**Kick-off: hot-swap fan tray for the 1U switch**

Data-centre customers want to replace a failed fan while the switch runs. We need a fan tray module that slides into the rear of the switch, draws air over the electronics and blows it out at the back. Volume is 20,000 a year, including spares.

**Fixed by the switch**
- Bay 168.4 mm wide, 41.6 high, 70 deep. Two M3 holes, 6 deep, 180 apart at mid-height in the chassis face.
- A stop hangs 3 mm from the roof across the bay, 50 mm behind the chassis face. An upside-down tray must not pass it.
- Floating host connector: two rows of seven contacts at 3 mm, 5 A each, guide pins 31.2 apart, 20 N to mate. Seen from outside, its centre is 26.3 left of the bay's middle and 11 above the floor; the mating plane is 62.5 behind the chassis face. It may be 1.7 mm out of line, the tray's play included.

**Targets**
- Carry off 250 W at no more than 15 K air rise, against 100 Pa in the switch; 20 K with any one fan stopped.
- 12 V, under 3 A. The host sets speed, reads each fan's speed and reads the tray's identity. A short in one fan must not stop the others.
- Live swap by one person with a screwdriver in under a minute: no loose parts, no cables, no dip in the 12 V supply, at most 50 N push or pull.
- Face up to 220 wide; nothing more than 20 ahead of the chassis.
- Shielding and safety: no 4 mm rod enters from outside the switch; earth contact at least every 6 mm along the bay's long edges; no 12 mm finger reaches a blade with the tray in the hand.
- Under 400 g. Dry indoor equipment rooms.

We are an equipment maker with circuit assembly, machining and sheet-metal work in house, and suppliers for moulding, die casting, extrusion, pressing, fasteners, springs, finishing and catalogue parts.

---

## What 250 W asks of a 41.6 mm bay

The air needed is 250 / (1.2 × 1005 × 15) = 0.0138 m³/s, or about 14 l/s. The bay's height limits an upright axial fan to the 40 mm size. I take a catalogue fan 40 × 40 × 28: 12 V, 6.6 W, 23 CFM (10.9 l/s) free and 330 Pa blocked.

Four fans at 42.5 mm pitch fill 3 × 42.5 + 40 = 167.5 mm. Each moves 3.5 l/s. On a straight line between its end points it then has 330 × (1 − 3.5/10.9) = 224 Pa, against 100 Pa in the switch. Real curves sag below that line, so the margin is wanted.

The mechanical load case is 50 N, on the connector or on one screw head. What it does to the ears, the board's screws and the carrier's floor has still to be worked out.

## No room for a box round the fans

| Choice | Option | Outcome |
|---|---|---|
| Fan count | Three | One stopped leaves two, with a third of the row leaking back |
| | Five | 200 mm of fans; does not fit |
| | **Four** | One stopped leaves three |
| Structure | Closed box, 1 mm walls | 40 + 2 = 42 mm; does not fit |
| | Pan running under the fans | 41 mm; leaves 0.3 a side for both sliding and earth springs |
| | **Fans clamped between a front and a rear plate** | Nothing passes over or under them |
| Earth contact | Fingers cut from the 1 mm faceplate | 7 mm long, bent 0.4: 3 × 210,000 × 1 × 0.4 / (2 × 7²) = 2,600 MPa; they would yield |
| | **Separate thin spring strips** | Bend elastically |
| Hold and pull | Latch with a bar handle | A finger behind the bar uses up the 20 mm ahead of the chassis |
| | **Two captive screws** | 16 mm ahead of the chassis when sprung out |

So the fans are part of the structure. The faceplate is a shallow channel, 12.5 deep, whose return lips meet the fans' front corners. The carrier is a wall behind the fans with a floor running back to the connector. Depth is 12.5 + 28 + 23.5 = 64 mm from the front of the face. The ears are 1 mm thick and stop on the chassis, so 63 mm lies behind the chassis face.

## Eight screws that tie the tray together

Two screws pass through each fan on a diagonal, from the carrier's wall into tapped collars in the lips. The free corners leave room for the leads to pass the wall.

Each screw has a 3 mm shank and an M2 tip. In the fan's 3.5 hole the shank allows 0.25 of shift, and in the wall's 3.4 hole another 0.2. The fan sits 0.6 inside the carrier's top and bottom, so it cannot scrape the bay's floor or roof. At the ends of the row only 0.25 is left at the side, so a nest has to centre the fans. A plain M2 screw would allow 0.75 in the fan alone.

The M2 collar is 3 mm across and stays one sheet thickness from the lip's bend. It gives 1.8 mm of thread. At 0.12 Nm I estimate 250 N a screw: 250 / 2.07 mm² = 121 MPa, low for class 8.8. The fan's plastic will relax, so thread lock holds the setting.

## Sliding in and earthing on the way

The carrier is 168 × 41.2, which leaves 0.4 in each direction. The faceplate's flanges are 40 apart. A strip 1.2 high on each is squeezed by 0.4 when the tray is centred. Its 33 fingers stand at 4.9 mm pitch, and their 25° slopes run down to the flange, so the bay's edge meets a slope and not a tip.

I estimate that each strip presses with 15 N. At a friction of 0.6 the push is 2 × 15 × 0.6 + 20 = 38 N.

## Air out, fingers out

The face has 260 vents of 3.5 mm, staggered with webs of 1.1, so the field is 46% open. Air leaves at 0.0138 / 0.0025 m² = 5.5 m/s. Behind the fans, a 22.5 mm disc on four spokes covers each 22 mm hub. The ring left open to the blades is (38 − 22.5) / 2 = 7.75 wide.

## Plugging in live

A board lies flat behind the wall and carries the blind-mate connector and four fan headers. Standing upright, its 18.5 mm would cover nearly half the height of the inlets in front of it. The connector's funnels open from 3.2 to 7.6 mm, so they catch a pin 2.2 off centre.

Its pins have three lengths. Ground makes first, 12 V and signals 1.5 mm later, and two sense pins 1.5 mm after those. The board's small components are not modelled. Among them, a soft-start switch waits for a sense pin, and cuts the load when that pin parts. Each fan has its own fused feed. A memory chip holds the identity.

Two standoffs are screwed from below with flush heads, because the floor slides on the bay. A third stands loose beside the fan headers and takes the push on the plugs.

## Pieces and processes at 20,000 a year

| Piece | Material | Process | What it asks of the shape |
|---|---|---|---|
| Faceplate | Steel DC01, 1 mm | Progressive die; zinc, then black powder with the flanges masked | Webs of one thickness, reliefs beside the bends, one bend radius |
| Carrier | Galvanised DX51D, 1 mm | Progressive die | Openings run out through the bends |
| Finger strip (2) | Stainless 301, 0.05 mm | Progressive die | Slits much wider than the strip is thick; bend radii of six thicknesses |
| Post screw (8) | 23MnB4, class 8.8 | Cold headed, thread rolled, hardened, zinc plated | Cone between shank and thread |
| Board | FR4, 1.6 mm | Circuit board line | Cut-outs round the cable ties |

The vents alone come to 5.2 million holes a year, which settles the die for the faceplate. The two sheet pieces weigh about 135 g together. At 1.5 mm they would add 68 g and take the tray past 400 g.

Bought: fans, captive M3 screws that clinch into 1 mm sheet, connector, headers and plugs, standoffs, countersunk screws, sleeves and cable ties.

## Building from the right-hand fan

1. Lay the carrier wall down in a nest that centres the fans and faceplate on it.
2. From the right, lay each fan's sleeved leads down their slot in the wall, then set the fan. The next fan covers the slot's mouth.
3. Press the captive screws into the faceplate, set it on the fans and drive the eight post screws.
4. Tie the leads to the floor's bridges.
5. Screw down the soldered board and plug in the fans.
6. Snap on the two finger strips.

## Check against the brief

| Target | Verdict |
|---|---|
| Bay 168.4 × 41.6 × 70 | Met: 168 × 41.2, 63 deep; the strips compress |
| M3 holes 180 apart, 6 deep | Met: 4.8 of thread stands behind the ear |
| Upside-down tray stopped | Met: its floor's tongue hits the roof stop 13 mm short of home |
| Connector 26.3 left, 11 up, 62.5 deep | Met: 26.3 left; 1 + 4 + 1.6 + 4.4 = 11 up, or 11.4 with the play; 40.5 + 17.5 + 5.5 − 1 = 62.5 deep |
| Connector 1.7 out | Met: 2.2 |
| 15 K; 20 K with one fan stopped | To be tested; I estimate 16 K with one stopped |
| Under 3 A | Met: 27 W / 12 V = 2.25 A |
| Speed, identity, one fan shorted | To be tested |
| Swap under a minute, no loose parts or cables | Nothing comes loose and no cable is touched; time to be tested, at about ten turns a screw |
| No dip in the 12 V supply | To be tested |
| 50 N push or pull | To be tested; estimate 38 N |
| Face 220 wide, 20 ahead | Met: 197 and 16 |
| No 4 mm rod | Met: vents 3.5; edge notches with their gap at most 2.5 high |
| Contact every 6 mm | Finger pitch 4.9 meets it; contact at the limits of play to be tested |
| No 12 mm finger | Met: 7.75 |
| Under 400 g | Met: 340 g |

Trade-offs I accept, except the two marked open:
- There are no flaps, so air runs back through a stopped fan.
- The tray has no key of its own and relies on the roof stop.
- If the carrier rides hard against the bay's floor or roof, one strip is squeezed by only 0.2, before tolerances. Open: these and the tray's tilt must be summed, and the strip made higher if they use up the 0.2.
- The short sides have no fingers. The ears cover those gaps, but they are painted.
- The connector and plugs stand in front of the lower part of two inlets.
- I estimate 5 ms for the power switch to cut. A pull faster than 1.5 mm / 5 ms = 0.3 m/s beats it and parts the 12 V pins under load. Open: a hand can pull that fast, so the switch must cut sooner or the sense pins sit further back.
- The third standoff is not screwed, so the board's end must be held down when a plug is pulled.

design.py (build123d, millimetres) builds the pieces and their assembly, and ends with product, the parts list, where each made piece names the folder of its shop programs. Its other words: bodies: what moves as one, the first standing still; joins: how the copies of a body hold; joints: a tree, each at 0 in the pose drawn; flexible: thin and springy; stops: copies that meet at the end of a range; springs: their two ends; cables: drawn only; order: each copy with the way it comes from, and how far; show: about six seconds of the product at work; stands: false if it is held, hung or bolted down; mounted: what a wall, door or bench holds; hosted: borne by the machine named in part_of; part_of: the larger machine; in_place: wound, tied or threaded where it sits; yearly: how many are made in a year; spec: the ratings, loads, sizes and flows of such a product; tools: tool points with their payload.

FILE: design.py
"""Hot-swap fan tray for a 1U network switch: x along the fan row, y into the bay, z up."""
import math

from build123d import *


# Fans (standard: fan 40)
FANS = 4
FAN_PITCH = 42.5
FAN_SIZE = 40
FAN_DEPTH = 28
FAN_HOLES = 32
FAN_HOLE_D = 3.5
FAN_FLANGE = 4
FAN_BARREL_D = 41
FAN_FLAT = 14
FAN_RIB, FAN_RIB_H = 1, 0.3
FAN_BORE = 38
FAN_HUB_D = 22
FAN_STRUT = 3
BLADES = 5
BLADE_GAP = 0.5
LEAD_D = 1
LEAD_SLOT = 2.3
LEAD_EXIT = (11.5, FAN_SIZE / 2 - LEAD_SLOT / 2)
FAN_X = [(i - (FANS - 1) / 2) * FAN_PITCH for i in range(FANS)]
GAP_X = [x + FAN_PITCH / 2 for x in FAN_X[:-1]]
FAN_TURN = [0, -90, -90, -90]  # brings each fan's leads to a gap between two fans
POSTS = [(x - side * FAN_HOLES / 2, side * FAN_HOLES / 2) for x in FAN_X for side in (1, -1)]

# Bay (the maker's own); a stop in its roof behind the top lip keeps out a tray that is upside down
BAY_W, BAY_H = 168.4, 41.6
BAY_PLAY = 0.4

# Faceplate and carrier
SHEET = 1
WIDTH = BAY_W - BAY_PLAY

# Faceplate
HEIGHT = 40
BEND_R = 0.5
BEND_OUT = BEND_R + SHEET
RELIEF = 1.2  # beside the lips and side tabs
FLAT_H = HEIGHT - 2 * BEND_OUT
FLAT_W = WIDTH - 2 * BEND_OUT
EAR_LEFT, EAR_RIGHT = -99.5, 97.5
EAR_R = 1.5
EAR_NOTCH = 2
FERRULE_X = (-90, 90)
EAR_HOLE_D = 5.5
PLENUM = 12.5
VENT_D = 3.5
VENT_COLUMNS, VENT_ROWS = 52, 5
VENT_DX, VENT_DZ = 3.15, 6.7
VENTS = [((c - (VENT_COLUMNS - 1) / 2) * VENT_DX, (r - (VENT_ROWS - 1) / 2 + (0.25 if c % 2 else -0.25)) * VENT_DZ)
         for c in range(VENT_COLUMNS) for r in range(VENT_ROWS)]
LIP = 8
LIP_ROOT, LIP_TIP = 10, 15  # from a fan's axis to the lip's slanted edge
COLLAR_H = 0.8
HORN_X, HORN_Y = 7.5, PLENUM - 0.2
SCALLOP_X, SCALLOP_Y = 4.5, PLENUM - 1
LAND_FRONT, LAND_REAR = 3.2, 10.4
SIDE_FRONT, SIDE_REAR = BEND_OUT + RELIEF, PLENUM - BEND_OUT - RELIEF
SIDE_GAP = 1
RAMP_L, RAMP_ANGLE, RAMP_Z = 1.9, 25, 11.5  # lead-in on each side tab

# Finger strips (the bay squeezes each by 0.4; pressed flat, they still spring back)
FINGERS = 33
FINGER_PITCH = 4.9
HOOK_EVERY = 8
SLIT = 0.45
NICK = 0.5  # in the front slope's edge, opposite each slit
FINGER_W = FINGER_PITCH - SLIT
STRIP_T = 0.05
STRIP_H = 1.2
STRIP_L = FINGERS * FINGER_PITCH - SLIT
CREST = 0.2
ARCH_R, ARCH_ANGLE = 5, 25
HOOK_R, HOOK_OVER, HOOK_DROP = 0.3, 0.1, 0.3
BARB, BARB_ANGLE = 0.75, 55
LEAD_IN, LEAD_IN_ANGLE = 0.8, 100
STRIP_Y = (LAND_FRONT + LAND_REAR) / 2
HOOK_X = [(i - (FINGERS - 1) / 2) * FINGER_PITCH for i in range(0, FINGERS, HOOK_EVERY)]
SLIT_X = [(i - FINGERS / 2) * FINGER_PITCH for i in range(1, FINGERS)]
ARCH_SIN, ARCH_COS = math.sin(math.radians(ARCH_ANGLE)), math.cos(math.radians(ARCH_ANGLE))
SLOPE = (STRIP_H - STRIP_T - ARCH_R * (1 - ARCH_COS)) / ARCH_SIN
TOE = CREST / 2 + ARCH_R * ARCH_SIN + SLOPE * ARCH_COS
# Half the section from the crest outward: a straight, then a bend's angle and inner radius.
STRIP_LEGS = [(CREST / 2, -ARCH_ANGLE, ARCH_R), (SLOPE + HOOK_OVER, ARCH_ANGLE - 90, HOOK_R),
              (HOOK_DROP, -BARB_ANGLE, HOOK_R), (BARB, LEAD_IN_ANGLE, HOOK_R)]

# Carrier, measured from the wall's front face
WALL_Y = PLENUM + FAN_DEPTH
CARRIER_H = BAY_H - BAY_PLAY
CARRIER_R = 0.8
CARRIER_OUT = CARRIER_R + SHEET
TOP_LIP = 3.8
TOP_CHAMFER = 1.5
AIR_SLOT = 12.4
GUARD_D, SPOKE = 22.5, 2  # finger guard over each inlet
FLOOR = 12.5
FLOOR_CHAMFER = 3
FLOOR_R = 2
TONGUE = 23.5
TONGUE_LEFT, TONGUE_RIGHT = -63.5, 45
TONGUE_CHAMFER = 3
WIRE_SLOT = 3.3
WIRE_NOTCH_X, WIRE_NOTCH_Z = -4.3, 17  # from the middle of a gap between fans
EYE_Z, EYE_L = 12, 4.5
WIRE_PATH = [(WIRE_NOTCH_X, CARRIER_H / 2), (WIRE_NOTCH_X, WIRE_NOTCH_Z), (0, EYE_Z + EYE_L / 2), (0, EYE_Z - EYE_L / 2)]
BRIDGE_L, BRIDGE_W, BRIDGE_H = 12.5, 3, 2.25
BRIDGE_X = [x + 4.5 for x in GAP_X]
BRIDGE_Y = 8.5
WALL_HOLE_D = 3.4
SINK_D = 5
SINK_HOLE_D = 3.8
BOARD_X, BOARD_Y = -26.3, 17.5
BOARD_SCREWS = (-25.4, 25.4)

# Post screws: at 0.12 Nm each clamps its fan between wall and lip with 250 N
POST_D = 3
POST_L = 33
POST_THREAD, POST_PITCH, POST_THREAD_L = 2, 0.4, 5.5
POST_CONE, POST_POINT = 1, 0.35
POST_HEAD_D, POST_HEAD_H, POST_HEAD_R = 5, 2, 0.8
POST_CROSS, POST_CROSS_W, POST_CROSS_DEPTH = 2.8, 0.6, 1.3

# Captive screws (standard: M3 x 0.5 into the chassis); screwed home, the thread begins inside the ear
THREAD, THREAD_PITCH = 3, 0.5
THREAD_L, TIP_CHAMFER = 5, 0.35
NECK_D = 2.3
HEAD_D, HEAD_H, HEAD_R = 6.8, 2.4, 0.9
SLOT_W, SLOT_DEPTH = 0.9, 0.8
CROSS = 3.6
CROSS_DEPTH = 1.6
TRAVEL = 5
FERRULE_D, FERRULE_H, FERRULE_CHAMFER = 6.8, 7.6, 0.25
SPIGOT_D, SPIGOT_L = EAR_HOLE_D + 0.1, SHEET - 0.05  # knurled; the groove into which the ear's metal flows is left out
POCKET_D = 4.8
POCKET = 2.5
CATCH_D, CATCH = 2.5, 0.9
REAR_BORE_D = 4
NECK_L = TRAVEL + POCKET + CATCH
SPRING_D, SPRING_WIRE = 4.2, 0.3

# Board and plugs, measured from the middle between the board's screws; all lie within the tongue's length
BOARD_T = 1.6
NOTCH_W, NOTCH_Y = 14, -5  # room round the cable ties
NOTCH_X = [x - BOARD_X for x in BRIDGE_X]
BOARD_LEFT, BOARD_RIGHT, BOARD_FRONT, BOARD_REAR, BOARD_R = -35, 71, -13, 5.5, 1
STANDOFF_D, STANDOFF_H, STANDOFF_HOLE_D = 5.5, 4, 4.3
STANDOFF_X = (*BOARD_SCREWS, 67.4)  # the third stands on the tongue without a screw and takes the push on the fan plugs
BOARD_SCREW_L = 6
HEADER_X, HEADER_Y = [43.5 + 5.8 * i for i in range(FANS)], -0.25
HEADER_PITCH, HEADER_HOLE_D = 2, 0.75
HEADER_PINS = [(i - 1.5) * HEADER_PITCH for i in range(4)]
HEADER_L, HEADER_W, HEADER_H, HEADER_OFFSET, PLUG_H = 9.9, 4.5, 6, -0.55, 8
PLUG_STEM = (8.7, 3.3, 4.5)

# Tray connector: the host's guide pins enter first, then ground makes, then supply and signals, and the sense pins last
CONNECTOR_W, CONNECTOR_H, CONNECTOR_BACK, CONNECTOR_MOUTH = 40, 8.8, -4.5, 5.5
CAVITY = (22, 7.5, 7)
GUIDE_X, GUIDE_D, FUNNEL_D = 15.6, 3.2, 7.6
CONNECTOR_Y, CONNECTOR_PITCH, CONNECTOR_HOLE_D, PIN = 0.5, 3, 1.02, 0.64
CONNECTOR_PINS = [((i - 3) * CONNECTOR_PITCH, CONNECTOR_Y - row * CONNECTOR_PITCH) for row in range(2) for i in range(7)]
SIGNALS = ["SCL", "SDA", "PWM", "TACH4", "TACH3", "TACH2", "TACH1", "GND", "PRESENT", "ENABLE", "12V_IN", "12V_IN", "GND", "GND"]
SETBACKS = [{"GND": 1, "PRESENT": 4, "ENABLE": 4}.get(signal, 2.5) for signal in SIGNALS]  # from the mouth to each pin's tip
PEG_D, PEGS = 2.4, [(-GUIDE_X, 1.5), (GUIDE_X, 1.5)]

# Leads
BUNDLE = 2.1 * LEAD_D
SLEEVE_T, SLEEVE_L = 0.25, 8
CABLE_TIE_BUNDLE = 5.4  # round a bridge and the leads on it
CABLE_TIE_W = 2.5  # strap width
CABLE_TIE_T = 1  # strap thickness
CABLE_TIE_HEAD_L = 5  # head length, along the strap
CABLE_TIE_HEAD_W = 4.7  # width over all, across the head or its screw eye
CABLE_TIE_HEAD_H = 3.6  # head height, outward from the bundle

MID = HEIGHT / 2 + STRIP_H
FLOOR_Z = MID - CARRIER_H / 2 + SHEET
TIE_Z = FLOOR_Z + BRIDGE_H - SHEET + math.sqrt(CABLE_TIE_BUNDLE ** 2 - BRIDGE_W ** 2) / 2


def scallop_outline():
    """A flange's rear edge in front of a fan."""
    half = [(LIP_ROOT - RELIEF, PLENUM - BEND_OUT), (LIP_ROOT - RELIEF, HORN_Y), (HORN_X, HORN_Y), (SCALLOP_X, SCALLOP_Y)]
    return half + [(-x, y) for x, y in reversed(half)]


def make_faceplate():
    """Perforated face with two ears; each flange, left unpainted for the fingers, ends in return lips and two side tabs."""
    bend_y, bend_z = PLENUM - BEND_OUT, FLAT_H / 2
    with BuildPart() as plate:
        with BuildSketch(Plane.YZ):
            with Locations((PLENUM / 2, 0)):
                RectangleRounded(PLENUM, HEIGHT, BEND_OUT)
                RectangleRounded(PLENUM - 2 * SHEET, HEIGHT - 2 * SHEET, BEND_R, mode=Mode.SUBTRACT)
            with Locations((PLENUM, 0)):
                Rectangle(4 * SHEET, HEIGHT - 2 * LIP, mode=Mode.SUBTRACT)
        extrude(amount=FLAT_W / 2, both=True)
        # Air passages through the lips
        with BuildSketch(Plane.XZ.offset(-bend_y)):
            with Locations([(x, 0) for x in FAN_X]):
                Polygon((-LIP_TIP, HEIGHT / 2 - LIP), (LIP_TIP, HEIGHT / 2 - LIP), (LIP_ROOT, bend_z), (LIP_ROOT, HEIGHT / 2),
                        (-LIP_ROOT, HEIGHT / 2), (-LIP_ROOT, bend_z), align=None)
            mirror(about=Plane.XZ)
        extrude(amount=-BEND_OUT, mode=Mode.SUBTRACT)
        # Scalloped edge between two lips, with a horn at each end
        with BuildSketch(Plane.XY.offset(HEIGHT / 2 - SHEET), Plane.XY.offset(-HEIGHT / 2)):
            with Locations([(x, 0) for x in FAN_X]):
                Polygon(*scallop_outline(), align=None)
        extrude(amount=SHEET)
        # Side tabs
        with BuildSketch(Plane.XZ.offset(-SIDE_FRONT)):
            RectangleRounded(WIDTH, HEIGHT, BEND_OUT)
            RectangleRounded(WIDTH - 2 * SHEET, HEIGHT - 2 * SHEET, BEND_R, mode=Mode.SUBTRACT)
            Rectangle(WIDTH, SIDE_GAP, mode=Mode.SUBTRACT)
        extrude(amount=SIDE_FRONT - SIDE_REAR)
        # Their lead-ins, bent inward
        with BuildSketch(Plane.XY.offset(SIDE_GAP / 2), Plane.XY.offset(-RAMP_Z)):
            with BuildLine():
                bend = JernArc(((WIDTH - SHEET) / 2, SIDE_REAR), (0, 1), BEND_R + SHEET / 2, RAMP_ANGLE)
                PolarLine(bend @ 1, RAMP_L, 90 + RAMP_ANGLE)
            trace(line_width=SHEET)
            mirror(about=Plane.YZ)
        extrude(amount=RAMP_Z - SIDE_GAP / 2)
        # Ears
        with BuildSketch(Plane.XZ):
            with Locations(((EAR_LEFT + EAR_RIGHT) / 2, 0)):
                RectangleRounded(EAR_RIGHT - EAR_LEFT, HEIGHT, EAR_R)
            with GridLocations(0, HEIGHT, 1, 2):
                Rectangle(FLAT_W + 2 * EAR_NOTCH, 2 * BEND_OUT, mode=Mode.SUBTRACT)
        extrude(amount=-SHEET)
        # Windows for the strips' hooks
        with BuildSketch(Plane.XY.offset(bend_z), Plane.XY.offset(-HEIGHT / 2)):
            with Locations([(x, 0) for x in HOOK_X]):
                Rectangle(FINGER_PITCH, PLENUM, align=(Align.CENTER, Align.MIN))
            with Locations((0, STRIP_Y)):
                Rectangle(WIDTH, LAND_REAR - LAND_FRONT, mode=Mode.SUBTRACT)
        extrude(amount=BEND_OUT, mode=Mode.SUBTRACT)
        with BuildSketch(Plane.XZ):
            with Locations(VENTS):
                Circle(VENT_D / 2)
            with Locations([(x, 0) for x in FERRULE_X]):
                Circle(EAR_HOLE_D / 2)
        extrude(amount=-SHEET, mode=Mode.SUBTRACT)
        # Tapped collars for the post screws
        for d, mode in ((POST_THREAD + SHEET, Mode.ADD), (POST_THREAD, Mode.SUBTRACT)):
            with BuildSketch(Plane.XZ.offset(-PLENUM)):
                with Locations(POSTS):
                    Circle(d / 2)
            extrude(amount=SHEET + COLLAR_H, mode=mode)
    return plate.part


def floor_outline():
    """The carrier's floor from the wall round the tongue and back."""
    side, c, k = WIDTH / 2, FLOOR_CHAMFER, TONGUE_CHAMFER
    return [(side, 0), (side, FLOOR - c), (side - c, FLOOR), (TONGUE_RIGHT, FLOOR), (TONGUE_RIGHT, TONGUE - k), (TONGUE_RIGHT - k, TONGUE),
            (TONGUE_LEFT + k, TONGUE), (TONGUE_LEFT, TONGUE - k), (TONGUE_LEFT, FLOOR), (c - side, FLOOR), (-side, FLOOR - c), (-side, 0)]


def make_carrier():
    """Wall behind the fans, with a top lip and a floor that ride in the bay."""
    under = -CARRIER_H / 2
    with BuildPart() as carrier:
        with BuildSketch(Plane.YZ):
            with Locations((TONGUE, 0)):
                RectangleRounded(2 * TONGUE, CARRIER_H, CARRIER_OUT)
                RectangleRounded(2 * (TONGUE - SHEET), CARRIER_H - 2 * SHEET, CARRIER_R, mode=Mode.SUBTRACT)
            with Locations((TOP_LIP, 0)):
                Rectangle(2 * TONGUE, CARRIER_H, align=(Align.MIN, Align.MIN), mode=Mode.SUBTRACT)
        extrude(amount=WIDTH / 2, both=True)
        chamfer(carrier.edges().filter_by(Axis.Z).group_by(Axis.Z)[-1], TOP_CHAMFER)
        with BuildSketch() as floor:
            Polygon(*floor_outline(), align=None)
            fillet(floor.vertices().filter_by_position(Axis.Y, 1, TONGUE), FLOOR_R)
        extrude(amount=CARRIER_H / 2, both=True, mode=Mode.INTERSECT)
        # Guarded air openings, run out through both bends
        with BuildSketch(Plane.XZ):
            with Locations([(x, 0) for x in FAN_X]):
                Circle(FAN_BORE / 2)
                Rectangle(AIR_SLOT, CARRIER_H)
                Circle(GUARD_D / 2, mode=Mode.SUBTRACT)
                for turn in (45, -45):
                    Rectangle(FAN_SIZE, SPOKE, rotation=turn, mode=Mode.SUBTRACT)
            with Locations(POSTS):
                Circle(WALL_HOLE_D / 2)
        extrude(amount=-CARRIER_OUT, mode=Mode.SUBTRACT)
        # Slots down which the leads are laid
        with BuildSketch(Plane.XZ):
            with Locations([(x, 0) for x in GAP_X]):
                for a, b in zip(WIRE_PATH, WIRE_PATH[1:]):
                    SlotCenterPoint((Vector(a) + Vector(b)) / 2, b, WIRE_SLOT)
        extrude(amount=-TOP_LIP, mode=Mode.SUBTRACT)
        # Bridges for the cable ties
        for drop, mode in ((0, Mode.ADD), (SHEET, Mode.SUBTRACT)):
            with BuildSketch(Plane.XZ.offset(-BRIDGE_Y)):
                with Locations([(x, under + SHEET - drop) for x in BRIDGE_X]):
                    Trapezoid(BRIDGE_L, BRIDGE_H, 45, align=(Align.CENTER, Align.MIN))
            extrude(amount=BRIDGE_W / 2, both=True, mode=mode)
        with Locations([Location((BOARD_X + x, BOARD_Y, under), (180, 0, 0)) for x in BOARD_SCREWS]):
            CounterSinkHole(SINK_HOLE_D / 2, SINK_D / 2, SHEET, 90)
    return carrier.part


def make_finger_strip():
    """Slotted spring arch whose slopes run right down to the flange; every eighth finger hooks round the flange's land."""
    with BuildPart() as strip:
        with BuildSketch(Plane.YZ):
            with BuildLine():
                point, heading = Vector(0, STRIP_H - STRIP_T / 2), 0
                for straight, angle, radius in STRIP_LEGS:
                    leg = PolarLine(point, straight, heading)
                    point = JernArc(leg @ 1, leg % 1, radius + STRIP_T / 2, angle) @ 1
                    heading += angle
                PolarLine(point, LEAD_IN, heading)
            trace(line_width=STRIP_T)
            mirror(about=Plane.YZ)
        extrude(amount=STRIP_L / 2, both=True)
        # Plain fingers end on the flange
        with BuildSketch(Plane.YZ):
            with Locations(Location((TOE, 0), -ARCH_ANGLE)):
                Rectangle(TOE, 2 * TOE, align=(Align.MIN, Align.CENTER))
            Rectangle(2 * TOE, TOE, align=(Align.CENTER, Align.MAX))
            mirror(about=Plane.YZ)
        ends = extrude(amount=(HOOK_EVERY * FINGER_PITCH - FINGER_W) / 2, both=True, mode=Mode.PRIVATE)
        with Locations([((a + b) / 2, 0) for a, b in zip(HOOK_X, HOOK_X[1:])]):
            add(ends, mode=Mode.SUBTRACT)
        # Slits down the rear slope, nicks in the front one
        with BuildSketch():
            with Locations([(x, -CREST / 2) for x in SLIT_X]):
                Rectangle(SLIT, 2 * TOE, align=(Align.CENTER, Align.MIN))
            with Locations([(x, NICK * ARCH_COS - TOE) for x in SLIT_X]):
                Rectangle(SLIT, TOE, align=(Align.CENTER, Align.MAX))
        extrude(amount=STRIP_H, mode=Mode.SUBTRACT)
    return strip.part


def cross_outline(span, width):
    """The cross recess in a screw's head; its walls are straight."""
    a, b = span / 2, width / 2
    arm = [(a, -b), (a, b), (b + 0.4, b), (b, b + 0.4)]
    return [(x * c - y * s, x * s + y * c) for c, s in ((1, 0), (0, 1), (-1, 0), (0, -1)) for x, y in arm]


def make_post_screw():
    """Pan head on the wall at z = 0, a plain shank through a fan's corner, and a thread for the lip's collar."""
    shank = POST_L - POST_THREAD_L - POST_CONE
    with BuildPart() as screw:
        Cylinder(POST_HEAD_D / 2, POST_HEAD_H, align=(Align.CENTER, Align.CENTER, Align.MIN))
        fillet(screw.edges().sort_by(Axis.Z)[-1], POST_HEAD_R)
        Cylinder(POST_THREAD / 2, POST_L, align=(Align.CENTER, Align.CENTER, Align.MAX))
        chamfer(screw.edges().sort_by(Axis.Z)[0], POST_POINT)
        Cylinder(POST_D / 2, shank, align=(Align.CENTER, Align.CENTER, Align.MAX))
        with Locations((0, 0, -shank)):
            Cone(POST_THREAD / 2, POST_D / 2, POST_CONE, align=(Align.CENTER, Align.CENTER, Align.MAX))
        with BuildSketch(Plane.XY.offset(POST_HEAD_H)):
            Polygon(*cross_outline(POST_CROSS, POST_CROSS_W), align=None)
        extrude(amount=-POST_CROSS_DEPTH, mode=Mode.SUBTRACT)
    return screw.part


def make_board():
    """Joins the four fan headers to the tray connector."""
    with BuildPart() as board:
        with BuildSketch() as outline:
            with Locations((BOARD_LEFT, BOARD_FRONT)):
                Rectangle(BOARD_RIGHT - BOARD_LEFT, BOARD_REAR - BOARD_FRONT, align=Align.MIN)
            chamfer(outline.vertices().sort_by(Axis((0, 0, 0), (1, 1, 0)))[-1], TONGUE_CHAMFER)
            with Locations([(x, NOTCH_Y) for x in NOTCH_X]):
                Rectangle(NOTCH_W, NOTCH_W, align=(Align.CENTER, Align.MAX), mode=Mode.SUBTRACT)
            fillet(outline.vertices(), BOARD_R)
            with Locations([(x, 0) for x in STANDOFF_X]):
                Circle(STANDOFF_HOLE_D / 2, mode=Mode.SUBTRACT)
            with Locations([(x, HEADER_Y + pin) for x in HEADER_X for pin in HEADER_PINS]):
                Circle(HEADER_HOLE_D / 2, mode=Mode.SUBTRACT)
            with Locations(CONNECTOR_PINS):
                Circle(CONNECTOR_HOLE_D / 2, mode=Mode.SUBTRACT)
            with Locations(PEGS):
                Circle(PEG_D / 2, mode=Mode.SUBTRACT)
        extrude(amount=BOARD_T)
    return board.part


# Bought parts

def revolved(profile):
    """A round body from its (r, z) outline."""
    with BuildPart() as body:
        with BuildSketch(Plane.XZ):
            Polygon(*profile, align=None)
        revolve(axis=Axis.Z)
    return body.part


def cross_recess(z, size):
    with BuildPart() as recess:
        with BuildSketch(Plane.XY.offset(z)):
            Rectangle(size, size / 4)
            Rectangle(size / 4, size)
        extrude(amount=-size / 2)
    return recess.part

def make_fan_frame():
    """The outlet, with the struts, lies at y = 0."""
    with BuildPart() as frame:
        with BuildSketch(Plane.XZ):
            Circle(FAN_BARREL_D / 2)
            with PolarLocations(FAN_SIZE / 2 - 2, 4):
                Trapezoid(FAN_FLAT + 6, 4, 53, rotation=-90)
            for turn in (45, -45):
                Rectangle(FAN_BARREL_D + 2 * FAN_RIB_H, FAN_RIB, rotation=turn)
            Rectangle(FAN_SIZE, FAN_SIZE, mode=Mode.INTERSECT)
        extrude(amount=-FAN_DEPTH)
        with BuildSketch(Plane.XZ, Plane.XZ.offset(FAN_FLANGE - FAN_DEPTH)):
            RectangleRounded(FAN_SIZE, FAN_SIZE, (FAN_SIZE - FAN_HOLES) / 2)
        extrude(amount=-FAN_FLANGE)
        with BuildSketch(Plane.XZ):
            Circle(FAN_BORE / 2)
            with GridLocations(FAN_HOLES, FAN_HOLES, 2, 2):
                Circle(FAN_HOLE_D / 2)
        extrude(amount=-FAN_DEPTH, mode=Mode.SUBTRACT)
        # Motor base on four struts
        with BuildSketch(Plane.XZ):
            Circle(FAN_HUB_D / 2)
            for turn in (0, 90):
                Rectangle(FAN_BORE + 1, LEAD_SLOT, rotation=turn + math.degrees(math.atan2(LEAD_EXIT[1], LEAD_EXIT[0])))
        extrude(amount=-FAN_STRUT)
        # Slot through the flanges where the leads leave
        with BuildSketch(Plane.XZ.offset(-LEAD_D), Plane.XZ.offset(FAN_FLANGE - FAN_DEPTH)):
            with Locations(LEAD_EXIT):
                Rectangle(LEAD_SLOT, LEAD_SLOT)
        extrude(amount=-FAN_FLANGE, mode=Mode.SUBTRACT)
    return frame.part


def make_fan_rotor():
    """Hub and blades."""
    low, high, tip = FAN_STRUT + 0.4, FAN_DEPTH - 1, FAN_BORE / 2 - BLADE_GAP
    with BuildPart() as blade:
        for r, half, lean in ((FAN_HUB_D / 2 - 3, 8.5, 60), (tip + 1, 12, 42)):
            with BuildSketch(Plane((r, 0, high - 9.5), (0, 1, 0), (1, 0, 0)).rotated((lean, 0, 0))):
                with BuildLine():
                    ThreePointArc((-half, 0), (0, 1.9), (half, 0))
                    ThreePointArc((half, 0), (0, 0.8), (-half, 0))
                make_face()
        loft()
        Cylinder(tip, 2 * high, mode=Mode.INTERSECT)
    with BuildPart() as rotor:
        with BuildSketch(Plane.XY.offset(low)):
            Circle(FAN_HUB_D / 2)
        extrude(amount=high - low)
        fillet(rotor.edges().sort_by(Axis.Z)[-1], 2)
        with PolarLocations(0, BLADES):
            add(blade.part)
    return rotor.part.rotate(Axis.X, -90)


def make_ferrule():
    """Stands on an ear at z = 0, into which its spigot clinches; the lip in its floor catches the screw's thread."""
    with BuildPart() as ferrule:
        Cylinder(FERRULE_D / 2, FERRULE_H, align=(Align.CENTER, Align.CENTER, Align.MIN))
        chamfer(ferrule.edges().sort_by(Axis.Z)[-1], FERRULE_CHAMFER)
        Cylinder(SPIGOT_D / 2, SPIGOT_L, align=(Align.CENTER, Align.CENTER, Align.MAX))
        with Locations((0, 0, FERRULE_H)):
            CounterBoreHole(CATCH_D / 2, POCKET_D / 2, POCKET)
        with Locations((0, 0, FERRULE_H - POCKET - CATCH)):
            Cylinder(REAR_BORE_D / 2, FERRULE_H, align=(Align.CENTER, Align.CENTER, Align.MAX), mode=Mode.SUBTRACT)
    return ferrule.part


def make_captive_screw():
    """Pan head with slot and cross, a thin neck, and the M3 thread at the tip."""
    with BuildPart() as screw:
        Cylinder(HEAD_D / 2, HEAD_H, align=(Align.CENTER, Align.CENTER, Align.MIN))
        fillet(screw.edges().sort_by(Axis.Z)[-1], HEAD_R)
        Cylinder(NECK_D / 2, NECK_L, align=(Align.CENTER, Align.CENTER, Align.MAX))
        with Locations((0, 0, -NECK_L)):
            Cylinder(THREAD / 2, THREAD_L, align=(Align.CENTER, Align.CENTER, Align.MAX))
        chamfer(screw.edges().sort_by(Axis.Z)[0], TIP_CHAMFER)
        with BuildSketch(Plane.XY.offset(HEAD_H)):
            Polygon(*cross_outline(CROSS, SLOT_W), align=None)
        extrude(amount=-CROSS_DEPTH, mode=Mode.SUBTRACT)
        with Locations((0, 0, HEAD_H)):
            Box(HEAD_D, SLOT_W, 2 * SLOT_DEPTH, mode=Mode.SUBTRACT)
    return screw.part


def make_screw_spring():
    with BuildPart() as spring:
        with BuildSketch():
            Circle(SPRING_D / 2)
            Circle(SPRING_D / 2 - SPRING_WIRE, mode=Mode.SUBTRACT)
        extrude(amount=POCKET + TRAVEL)
    return spring.part


def make_board_screw():
    """M3 with a small flat head, whose top lies at z = 0."""
    r = THREAD / 2
    outline = [(0, -BOARD_SCREW_L), (r, -BOARD_SCREW_L), (r, r - SINK_D / 2), (SINK_D / 2, 0), (0, 0)]
    return revolved(outline) - cross_recess(0, 0.8 * THREAD)


def make_standoff():
    """Tapped M3; its spigot is soldered into the board."""
    r, spigot, top = THREAD / 2, STANDOFF_HOLE_D / 2 - 0.04, STANDOFF_H + BOARD_T - 0.1
    return revolved([(r, 0.4), (r + 0.4, 0), (STANDOFF_D / 2, 0), (STANDOFF_D / 2, STANDOFF_H), (spigot, STANDOFF_H), (spigot, top), (r, top)])


def make_fan_header():
    """Shrouded, four pins at 2 mm."""
    with BuildPart() as header:
        with Locations((0, HEADER_OFFSET, 0)):
            Box(HEADER_L, HEADER_W, HEADER_H, align=(Align.CENTER, Align.CENTER, Align.MIN))
        with Locations((0, HEADER_OFFSET, HEADER_H)):
            Box(*PLUG_STEM, align=(Align.CENTER, Align.CENTER, Align.MAX), mode=Mode.SUBTRACT)
        with Locations([(x, 0, 1) for x in HEADER_PINS]):
            Cylinder(0.3, 8)
    return header.part


def make_fan_plug():
    """Crimp housing on a fan's leads."""
    with BuildPart() as plug:
        with Locations((0, HEADER_OFFSET, HEADER_H)):
            Box(*PLUG_STEM, align=(Align.CENTER, Align.CENTER, Align.MAX))
            Box(HEADER_L, HEADER_W, PLUG_H - HEADER_H, align=(Align.CENTER, Align.CENTER, Align.MIN))
        with Locations([(x, 0, 1) for x in HEADER_PINS]):
            Cylinder(0.3, 9, mode=Mode.SUBTRACT)
    return plug.part


def make_tray_connector():
    """Right-angle blind-mate header with pins of three lengths, and a funnel at each end for the guide pins of the host's floating half."""
    mouth = Location((0, CONNECTOR_MOUTH, CONNECTOR_H / 2))
    with BuildPart() as connector:
        with Locations(mouth):
            Box(CONNECTOR_W, CONNECTOR_MOUTH - CONNECTOR_BACK, CONNECTOR_H, align=(Align.CENTER, Align.MAX, Align.CENTER))
            Box(*CAVITY, align=(Align.CENTER, Align.MAX, Align.CENTER), mode=Mode.SUBTRACT)
        with Locations([mouth * Location((x, 0, 0), (-90, 0, 0)) for x in (-GUIDE_X, GUIDE_X)]):
            CounterSinkHole(GUIDE_D / 2, FUNNEL_D / 2, CONNECTOR_MOUTH - CONNECTOR_BACK, 60)
        for (x, y), setback in zip(CONNECTOR_PINS, SETBACKS):
            with Locations(mouth * Pos(x, -setback, CONNECTOR_Y - y - CONNECTOR_PITCH / 2)):
                Box(PIN, CAVITY[1] - setback, PIN, align=(Align.CENTER, Align.MAX, Align.CENTER))
        with BuildSketch():
            with Locations(CONNECTOR_PINS):
                Rectangle(PIN, PIN)
            with Locations(PEGS):
                Circle(PEG_D / 2 - 0.05)
        extrude(amount=-3)
    return connector.part


def make_lead_sleeve():
    """Shrunk on a fan's leads, from between the rear flanges to well behind the wall."""
    with BuildPart() as sleeve:
        with BuildSketch():
            RectangleRounded(BUNDLE + 2 * SLEEVE_T, BUNDLE + 2 * SLEEVE_T, LEAD_D / 2 + SLEEVE_T)
            RectangleRounded(BUNDLE, BUNDLE, LEAD_D / 2, mode=Mode.SUBTRACT)
        extrude(amount=SLEEVE_L)
    return sleeve.part


def make_cable_tie_tie():
    r = CABLE_TIE_BUNDLE / 2
    with BuildPart() as tie:
        with Locations((-r - CABLE_TIE_T / 2, 0, -r - CABLE_TIE_HEAD_H / 2)):
            Box(CABLE_TIE_HEAD_L, CABLE_TIE_HEAD_W, CABLE_TIE_HEAD_H)
            fillet(tie.edges().filter_by(Axis.Z), CABLE_TIE_HEAD_L / 5)
            fillet(tie.faces().sort_by(Axis.Z)[0].edges(), CABLE_TIE_T / 3)
            Box(CABLE_TIE_T * 2, CABLE_TIE_W + 0.6, CABLE_TIE_HEAD_H, mode=Mode.SUBTRACT)  # the slot for the tail
            Box(CABLE_TIE_T, CABLE_TIE_W, CABLE_TIE_HEAD_H)  # the tail, cut flush
        with BuildSketch(Plane.XZ):  # the strap leaves the head sideways and comes back down into it
            Circle(r + CABLE_TIE_T)
            with Locations((-(r + CABLE_TIE_T) / 2, -(r + CABLE_TIE_T) / 2)):
                Rectangle(r + CABLE_TIE_T, r + CABLE_TIE_T)
            Circle(r, mode=Mode.SUBTRACT)
            with Locations((-r / 2, -r / 2)):
                Rectangle(r, r, mode=Mode.SUBTRACT)
        extrude(amount=CABLE_TIE_W / 2, both=True)
    return tie.part


def fan_place(i):
    return Location((FAN_X[i], PLENUM, MID), (0, FAN_TURN[i], 0))


def outward(x, y, z=0):
    """A place whose z axis points out of the bay."""
    return Location((x, y, MID + z), (90, 0, 0))


def inward(x, y, z=0):
    """A place whose z axis points into the bay."""
    return Location((x, y, MID + z), (-90, 0, 0))


def on_board(x, y, z=BOARD_T):
    return Location((BOARD_X + x, WALL_Y + BOARD_Y + y, FLOOR_Z + STANDOFF_H + z))


def header_place(i):
    return on_board(HEADER_X[i], HEADER_Y) * Rot(0, 0, 90)


def eye(i):
    """Where a fan's leads pass the wall; the first fan's lie above the second's in one slot."""
    return inward(GAP_X[max(i - 1, 0)], WALL_Y - FAN_FLANGE, EYE_Z + (1 if i == 0 else -1) * EYE_L / 2)


def leads(i):
    """One fan's four leads: back between the fans, through the wall, along the floor under the ties, and over into the plug."""
    start = (fan_place(i) * Pos(LEAD_EXIT[0], LEAD_D, LEAD_EXIT[1])).position  # their run from the hub is left out
    sleeve, plug = eye(i).position, header_place(i).position + (0, 0, PLUG_H)
    front, back, right, up, down = (0, -1, 0), (0, 1, 0), (1, 0, 0), (0, 0, 1), (0, 0, -1)
    # In the ties the first two bundles lie side by side, and the third on top of them; the fourth runs the other way.
    bridges, beside, above, way = [(BRIDGE_X[:2], -0.5, 0, 1), (BRIDGE_X[:2], 0.5, 0, 1), (BRIDGE_X[1:2], 0, 0.9, 1), (BRIDGE_X[2:], 0, 0, -1)][i]
    ties = [Vector(x, WALL_Y + BRIDGE_Y + beside * BUNDLE, FLOOR_Z + BRIDGE_H + (above + 0.5) * BUNDLE) for x in bridges]
    along, reach = (way, 0, 0), NOTCH_W / 2 - BUNDLE
    # Each station: a point, the heading, and the way across the bundle.
    stations = [(start, back, right), (start + (0, FAN_FLANGE, 0), back, right), (sleeve, back, right), (sleeve + (0, SLEEVE_L, 0), back, right),
                (ties[0] + (-way * reach, 0, reach), down, front), (ties[0], along, front)]
    for a, b in zip(ties, ties[1:]):
        dip = [Vector(BRIDGE_L / 2 - BRIDGE_H, 0, 0), Vector(2 * reach, 0, 0.3 - BRIDGE_H)]  # off a bridge and under the board
        stations += [(at, along, front) for at in (*[a + d for d in dip], *[b + (-d.X, 0, d.Z) for d in reversed(dip)], b)]
    stations.append((ties[-1] + (way * (reach - above * BUNDLE), 0, reach + LEAD_D), up, front))
    corners, roll = [(1, 1), (1, -1), (-1, -1), (-1, 1)], 3 if FAN_TURN[i] else 0
    cables, half = [], (BUNDLE - LEAD_D) / 2
    for pin, colour, (u, v) in zip(HEADER_PINS, ("black", "red", "yellow", "blue"), corners[roll:] + corners[:roll]):
        points = [(Plane(at, across, heading).from_local_coords((u * half, v * half, 0)), heading) for at, heading, across in stations]
        points += [(plug + (-way * 3, pin, 3.5 + 1.5 * i), (way, 0.3, 0)), (plug + (0, pin, 0), down)]
        cables.append({"d": LEAD_D, "finish": f"{colour} plastic", "through": [["tray", list(at), list(heading)] for at, heading in points]})
    return cables


if __name__ == "__main__":
    strip, post_screw, frame, rotor = make_finger_strip(), make_post_screw(), make_fan_frame(), make_fan_rotor()
    ferrule, screw, spring = make_ferrule(), make_captive_screw(), make_screw_spring()
    standoff, board_screw, header, plug = make_standoff(), make_board_screw(), make_fan_header(), make_fan_plug()
    tie, sleeve = make_cable_tie_tie(), make_lead_sleeve()
    assembly = Compound(children=[
        Location((0, 0, MID)) * make_faceplate(),  # Faceplate-1
        Location((0, WALL_Y, MID)) * make_carrier(),  # Carrier-1
        Location((0, STRIP_Y, MID + HEIGHT / 2)) * strip,  # Finger strip-1
        Location((0, STRIP_Y, MID - HEIGHT / 2), (0, 180, 0)) * strip,  # Finger strip-2
        *[inward(x, WALL_Y + SHEET, z) * post_screw for x, z in POSTS],  # Post screw, thread lock
        *[fan_place(i) * frame for i in range(FANS)],  # Fan frame
        *[fan_place(i) * rotor for i in range(FANS)],  # Fan rotor
        *[outward(x, 0) * ferrule for x in FERRULE_X],  # Ferrule
        *[outward(x, POCKET - FERRULE_H) * spring for x in FERRULE_X],  # Screw spring
        *[outward(x, -FERRULE_H - TRAVEL) * screw for x in FERRULE_X],  # Captive screw
        on_board(0, 0, 0) * make_board(),  # Board-1
        on_board(0, 0) * make_tray_connector(),  # Tray connector-1
        *[on_board(x, 0, -STANDOFF_H) * standoff for x in STANDOFF_X],  # Standoff
        *[on_board(x, 0, -STANDOFF_H - SHEET) * Rot(180, 0, 0) * board_screw for x in BOARD_SCREWS],  # Board screw
        *[header_place(i) * header for i in range(FANS)],  # Fan header
        *[header_place(i) * plug for i in range(FANS)],  # Fan plug
        *[Location((x, WALL_Y + BRIDGE_Y, TIE_Z), (180, 0, -90)) * tie for x in BRIDGE_X],  # Cable tie
        *[eye(i) * sleeve for i in range(FANS)],  # Lead sleeve
    ])


def copies(name, count):
    return [f"{name}-{i + 1}" for i in range(count)]


FAN = "axial fan 40 x 40 x 28, 12 V 6.6 W 23 CFM 330 Pa, 15000 rpm, four leads"
CAPTIVE = "spring-loaded captive panel screw M3, self-clinching in 1 mm sheet, travel 5, spring 0.3 to 1.5 N"
SIDES = list(enumerate(("left screw", "right screw"), 1))
FAN_NUMBERS = range(1, FANS + 1)
POST_SCREWS = copies("Post screw, thread lock", len(POSTS))


def way_up_slot(i):
    """The moves that lift a fan's leads out of their slot in the wall."""
    stops = [(0, eye(i).position.Z - MID), *WIRE_PATH[2:0:-1], (WIRE_NOTCH_X, CARRIER_H)]
    return [[x1 - x0, 0, z1 - z0] for (x0, z0), (x1, z1) in zip(stops, stops[1:]) if abs(z1 - z0) > 0.01]


product = {
    "name": "Hot-swap fan tray for a 1U network switch",
    "yearly": 20000,
    "pieces": {
        "Faceplate": {"folder": "faceplate", "material": "steel DC01", "finish": "#262729 paint",  # its masked flanges are bright zinc
                      "threads": [{"male": False, "d": POST_THREAD, "pitch": POST_PITCH, "from": [x, PLENUM, z], "to": [x, PLENUM - SHEET - COLLAR_H, z]} for x, z in POSTS]},
        "Carrier": {"folder": "carrier", "material": "galvanised steel DX51D", "finish": "zinc steel"},
        "Finger strip": {"folder": "finger_strip", "material": "stainless spring steel 301", "finish": "stainless steel", "flexible": True},
        "Post screw, thread lock": {"folder": "post_screw", "material": "bolt steel 23MnB4", "finish": "zinc steel",
                                    "threads": [{"male": True, "d": POST_THREAD, "pitch": POST_PITCH, "from": [0, 0, POST_THREAD_L - POST_L], "to": [0, 0, -POST_L]}]},
        "Board": {"folder": "board", "material": "FR4", "finish": "green"},
        "Fan frame": {"bought": FAN, "material": "pbt, glass-filled", "finish": "#2e2e2e plastic", "grams": 27},
        "Fan rotor": {"bought": FAN, "material": "pbt, glass-filled, on a steel ring magnet", "finish": "black plastic", "grams": 15},
        "Ferrule": {"bought": CAPTIVE, "material": "steel", "finish": "nickel", "grams": 1.6},
        "Captive screw": {"bought": CAPTIVE, "material": "steel", "finish": "nickel", "grams": 1.1,
                          "threads": [{"male": True, "d": THREAD, "pitch": THREAD_PITCH, "from": [0, 0, -NECK_L], "to": [0, 0, -NECK_L - THREAD_L]}]},
        "Screw spring": {"bought": CAPTIVE, "material": "stainless steel", "finish": "stainless steel", "grams": 0.05},
        "Board screw": {"bought": "countersunk screw M3 x 6, small head 5 x 1, cross recess, thread lock", "material": "steel", "finish": "blackened steel", "grams": 0.4,
                        "threads": [{"male": True, "d": THREAD, "pitch": THREAD_PITCH, "from": [0, 0, (THREAD - SINK_D) / 2], "to": [0, 0, -BOARD_SCREW_L]}]},
        "Standoff": {"bought": "solder-in standoff M3 x 4, tinned steel", "material": "steel", "finish": "tin", "grams": 0.6,
                     "threads": [{"male": False, "d": THREAD, "pitch": THREAD_PITCH, "from": [0, 0, 0], "to": [0, 0, STANDOFF_H + BOARD_T - 0.1]}]},
        "Tray connector": {"bought": "blind-mate header 2 x 7, 3 mm pitch, right angle, 5 A, three pin lengths, two guide funnels, mates with 20 N",
                           "material": "nylon V0", "finish": "black plastic", "grams": 4},
        "Fan header": {"bought": "shrouded header 1 x 4, 2 mm pitch, 2 A", "material": "nylon V0", "finish": "white plastic", "grams": 0.3},
        "Fan plug": {"bought": "crimp plug 1 x 4, 2 mm pitch, 2 A", "material": "nylon V0", "finish": "white plastic", "grams": 0.3},
        "Lead sleeve": {"bought": "heat-shrink sleeving 3.2, cut to 8", "material": "polyolefin", "finish": "black plastic", "grams": 0.02, "flexible": True},
        "Cable tie": {"bought": "cable tie 2.5 x 100, nylon, 80 N", "material": "pa66", "finish": "natural white nylon", "grams": 0.3, "flexible": True},
    },
    "bodies": {"tray": [], **{f"rotor {n}": [f"Fan rotor-{n}"] for n in FAN_NUMBERS}, **{side: [f"Captive screw-{n}"] for n, side in SIDES}},
    "joins": [*[[screw, "Faceplate-1", "glue"] for screw in POST_SCREWS],  # anaerobic thread lock in the collars
              *[[ferrule, "Faceplate-1", "press"] for ferrule in copies("Ferrule", 2)],
              *[[strip, "Faceplate-1", "snap"] for strip in copies("Finger strip", 2)],
              *[[part, "Board-1", "solder"] for part in ["Tray connector-1", *copies("Fan header", FANS), *copies("Standoff", len(STANDOFF_X))]],
              *[[f"Fan plug-{n}", f"Fan header-{n}", "press"] for n in FAN_NUMBERS],  # held by its contacts and a friction lock
              *[[tie, "Carrier-1", "tie"] for tie in copies("Cable tie", len(BRIDGE_X))]],
    "joints": [*[{"name": f"fan {n}", "type": "hinge", "on": "tray", "moves": f"rotor {n}", "at": [x, PLENUM, MID], "axis": [0, 1, 0]}
                 for n, x in enumerate(FAN_X, 1)],
               # A captive screw turns and slides freely; the thread that draws it in and holds it is the switch's
               *[{"name": side, "type": "turn-slide", "on": "tray", "moves": side, "at": [FERRULE_X[n - 1], 0, MID], "axis": [0, 1, 0], "range": [0, TRAVEL], "hosted": True}
                 for n, side in SIDES]],
    "stops": [{"joint": f"{side}.slide", "at": at, "between": [f"Captive screw-{n}", f"Ferrule-{n}"]} for n, side in SIDES for at in (0, TRAVEL)],
    "springs": [{"copy": f"Screw spring-{n}", "from": ["tray", [FERRULE_X[n - 1], POCKET - FERRULE_H, MID]],
                 "to": [side, [FERRULE_X[n - 1], -FERRULE_H - TRAVEL, MID]]} for n, side in SIDES],
    "cables": [cable for i in range(FANS) for cable in leads(i)],
    "order": [
        {"put": ["Carrier-1"]},
        # From the right: each fan's leads go down their slot before the next fan covers its mouth
        *[step for n in reversed(FAN_NUMBERS) for step in (
            {"put": [f"Lead sleeve-{n}"], "path": way_up_slot(n - 1)},
            {"put": [f"Fan frame-{n}", f"Fan rotor-{n}"], "from": [0, -1, 0], "travel": 35})],
        {"group": "face", "steps": [{"put": ["Faceplate-1"]},
                                    *[{"put": [f"Ferrule-{n}", f"Captive screw-{n}", f"Screw spring-{n}"], "from": [0, -1, 0], "travel": 10} for n, _ in SIDES]]},
        {"put": ["@face"], "from": [0, -1, 0], "travel": 20},
        {"put": POST_SCREWS, "from": [0, 1, 0], "travel": 60},
        {"put": copies("Cable tie", len(BRIDGE_X)), "in_place": "tied"},
        {"group": "board", "steps": [{"put": ["Board-1"]},
                                     {"put": copies("Standoff", len(STANDOFF_X)), "from": [0, 0, -1], "travel": 10},
                                     {"put": ["Tray connector-1", *copies("Fan header", FANS)], "from": [0, 0, 1], "travel": 10}]},
        {"put": ["@board"], "path": [[0, 0, 12], [0, 25, 0]]},
        {"put": copies("Board screw", 2), "from": [0, 0, -1], "travel": 10},
        {"put": copies("Fan plug", FANS), "from": [0, 0, 1], "travel": 30},
        {"put": ["Finger strip-1"], "from": [0, 0, 1], "travel": 10},
        {"put": ["Finger strip-2"], "from": [0, 0, -1], "travel": 10},
    ],
    "show": [{"move": {f"{side}.slide": 1 for _, side in SIDES}, "seconds": 0.5},
             {"move": {f"{side}.{way}": end for _, side in SIDES for way, end in (("slide", TRAVEL), ("turn", 360 * (TRAVEL - 1) / THREAD_PITCH))}, "seconds": 2},
             {"move": {f"fan {n}": 2160 for n in FAN_NUMBERS}, "seconds": 3.5, "steady": True}],
    "stands": False,
    "mounted": ["Faceplate-1"],
    "part_of": "1U network switch",
    "spec": {
        "mates": [["Fan frame-1", "fan 40"], ["Captive screw-1", "M3"], ["Captive screw-2", "M3"]],
        "swap": {"pull": [0, -1, 0], "grip": "Captive screw-1", "release": "left screw", "tools": True, "undo": copies("Captive screw", 2)},  # both screws release it
        "air": {"in": [0, 1, 0], "watts": 250, "rise": 15},
        "loads": [{"on": "Tray connector-1", "newtons": 50, "way": [0, -1, 0]}, {"on": "Captive screw-1", "newtons": 50, "way": [0, -1, 0]}],
        "volts": 12, "watts": 27, "grams": 340,
    },
}
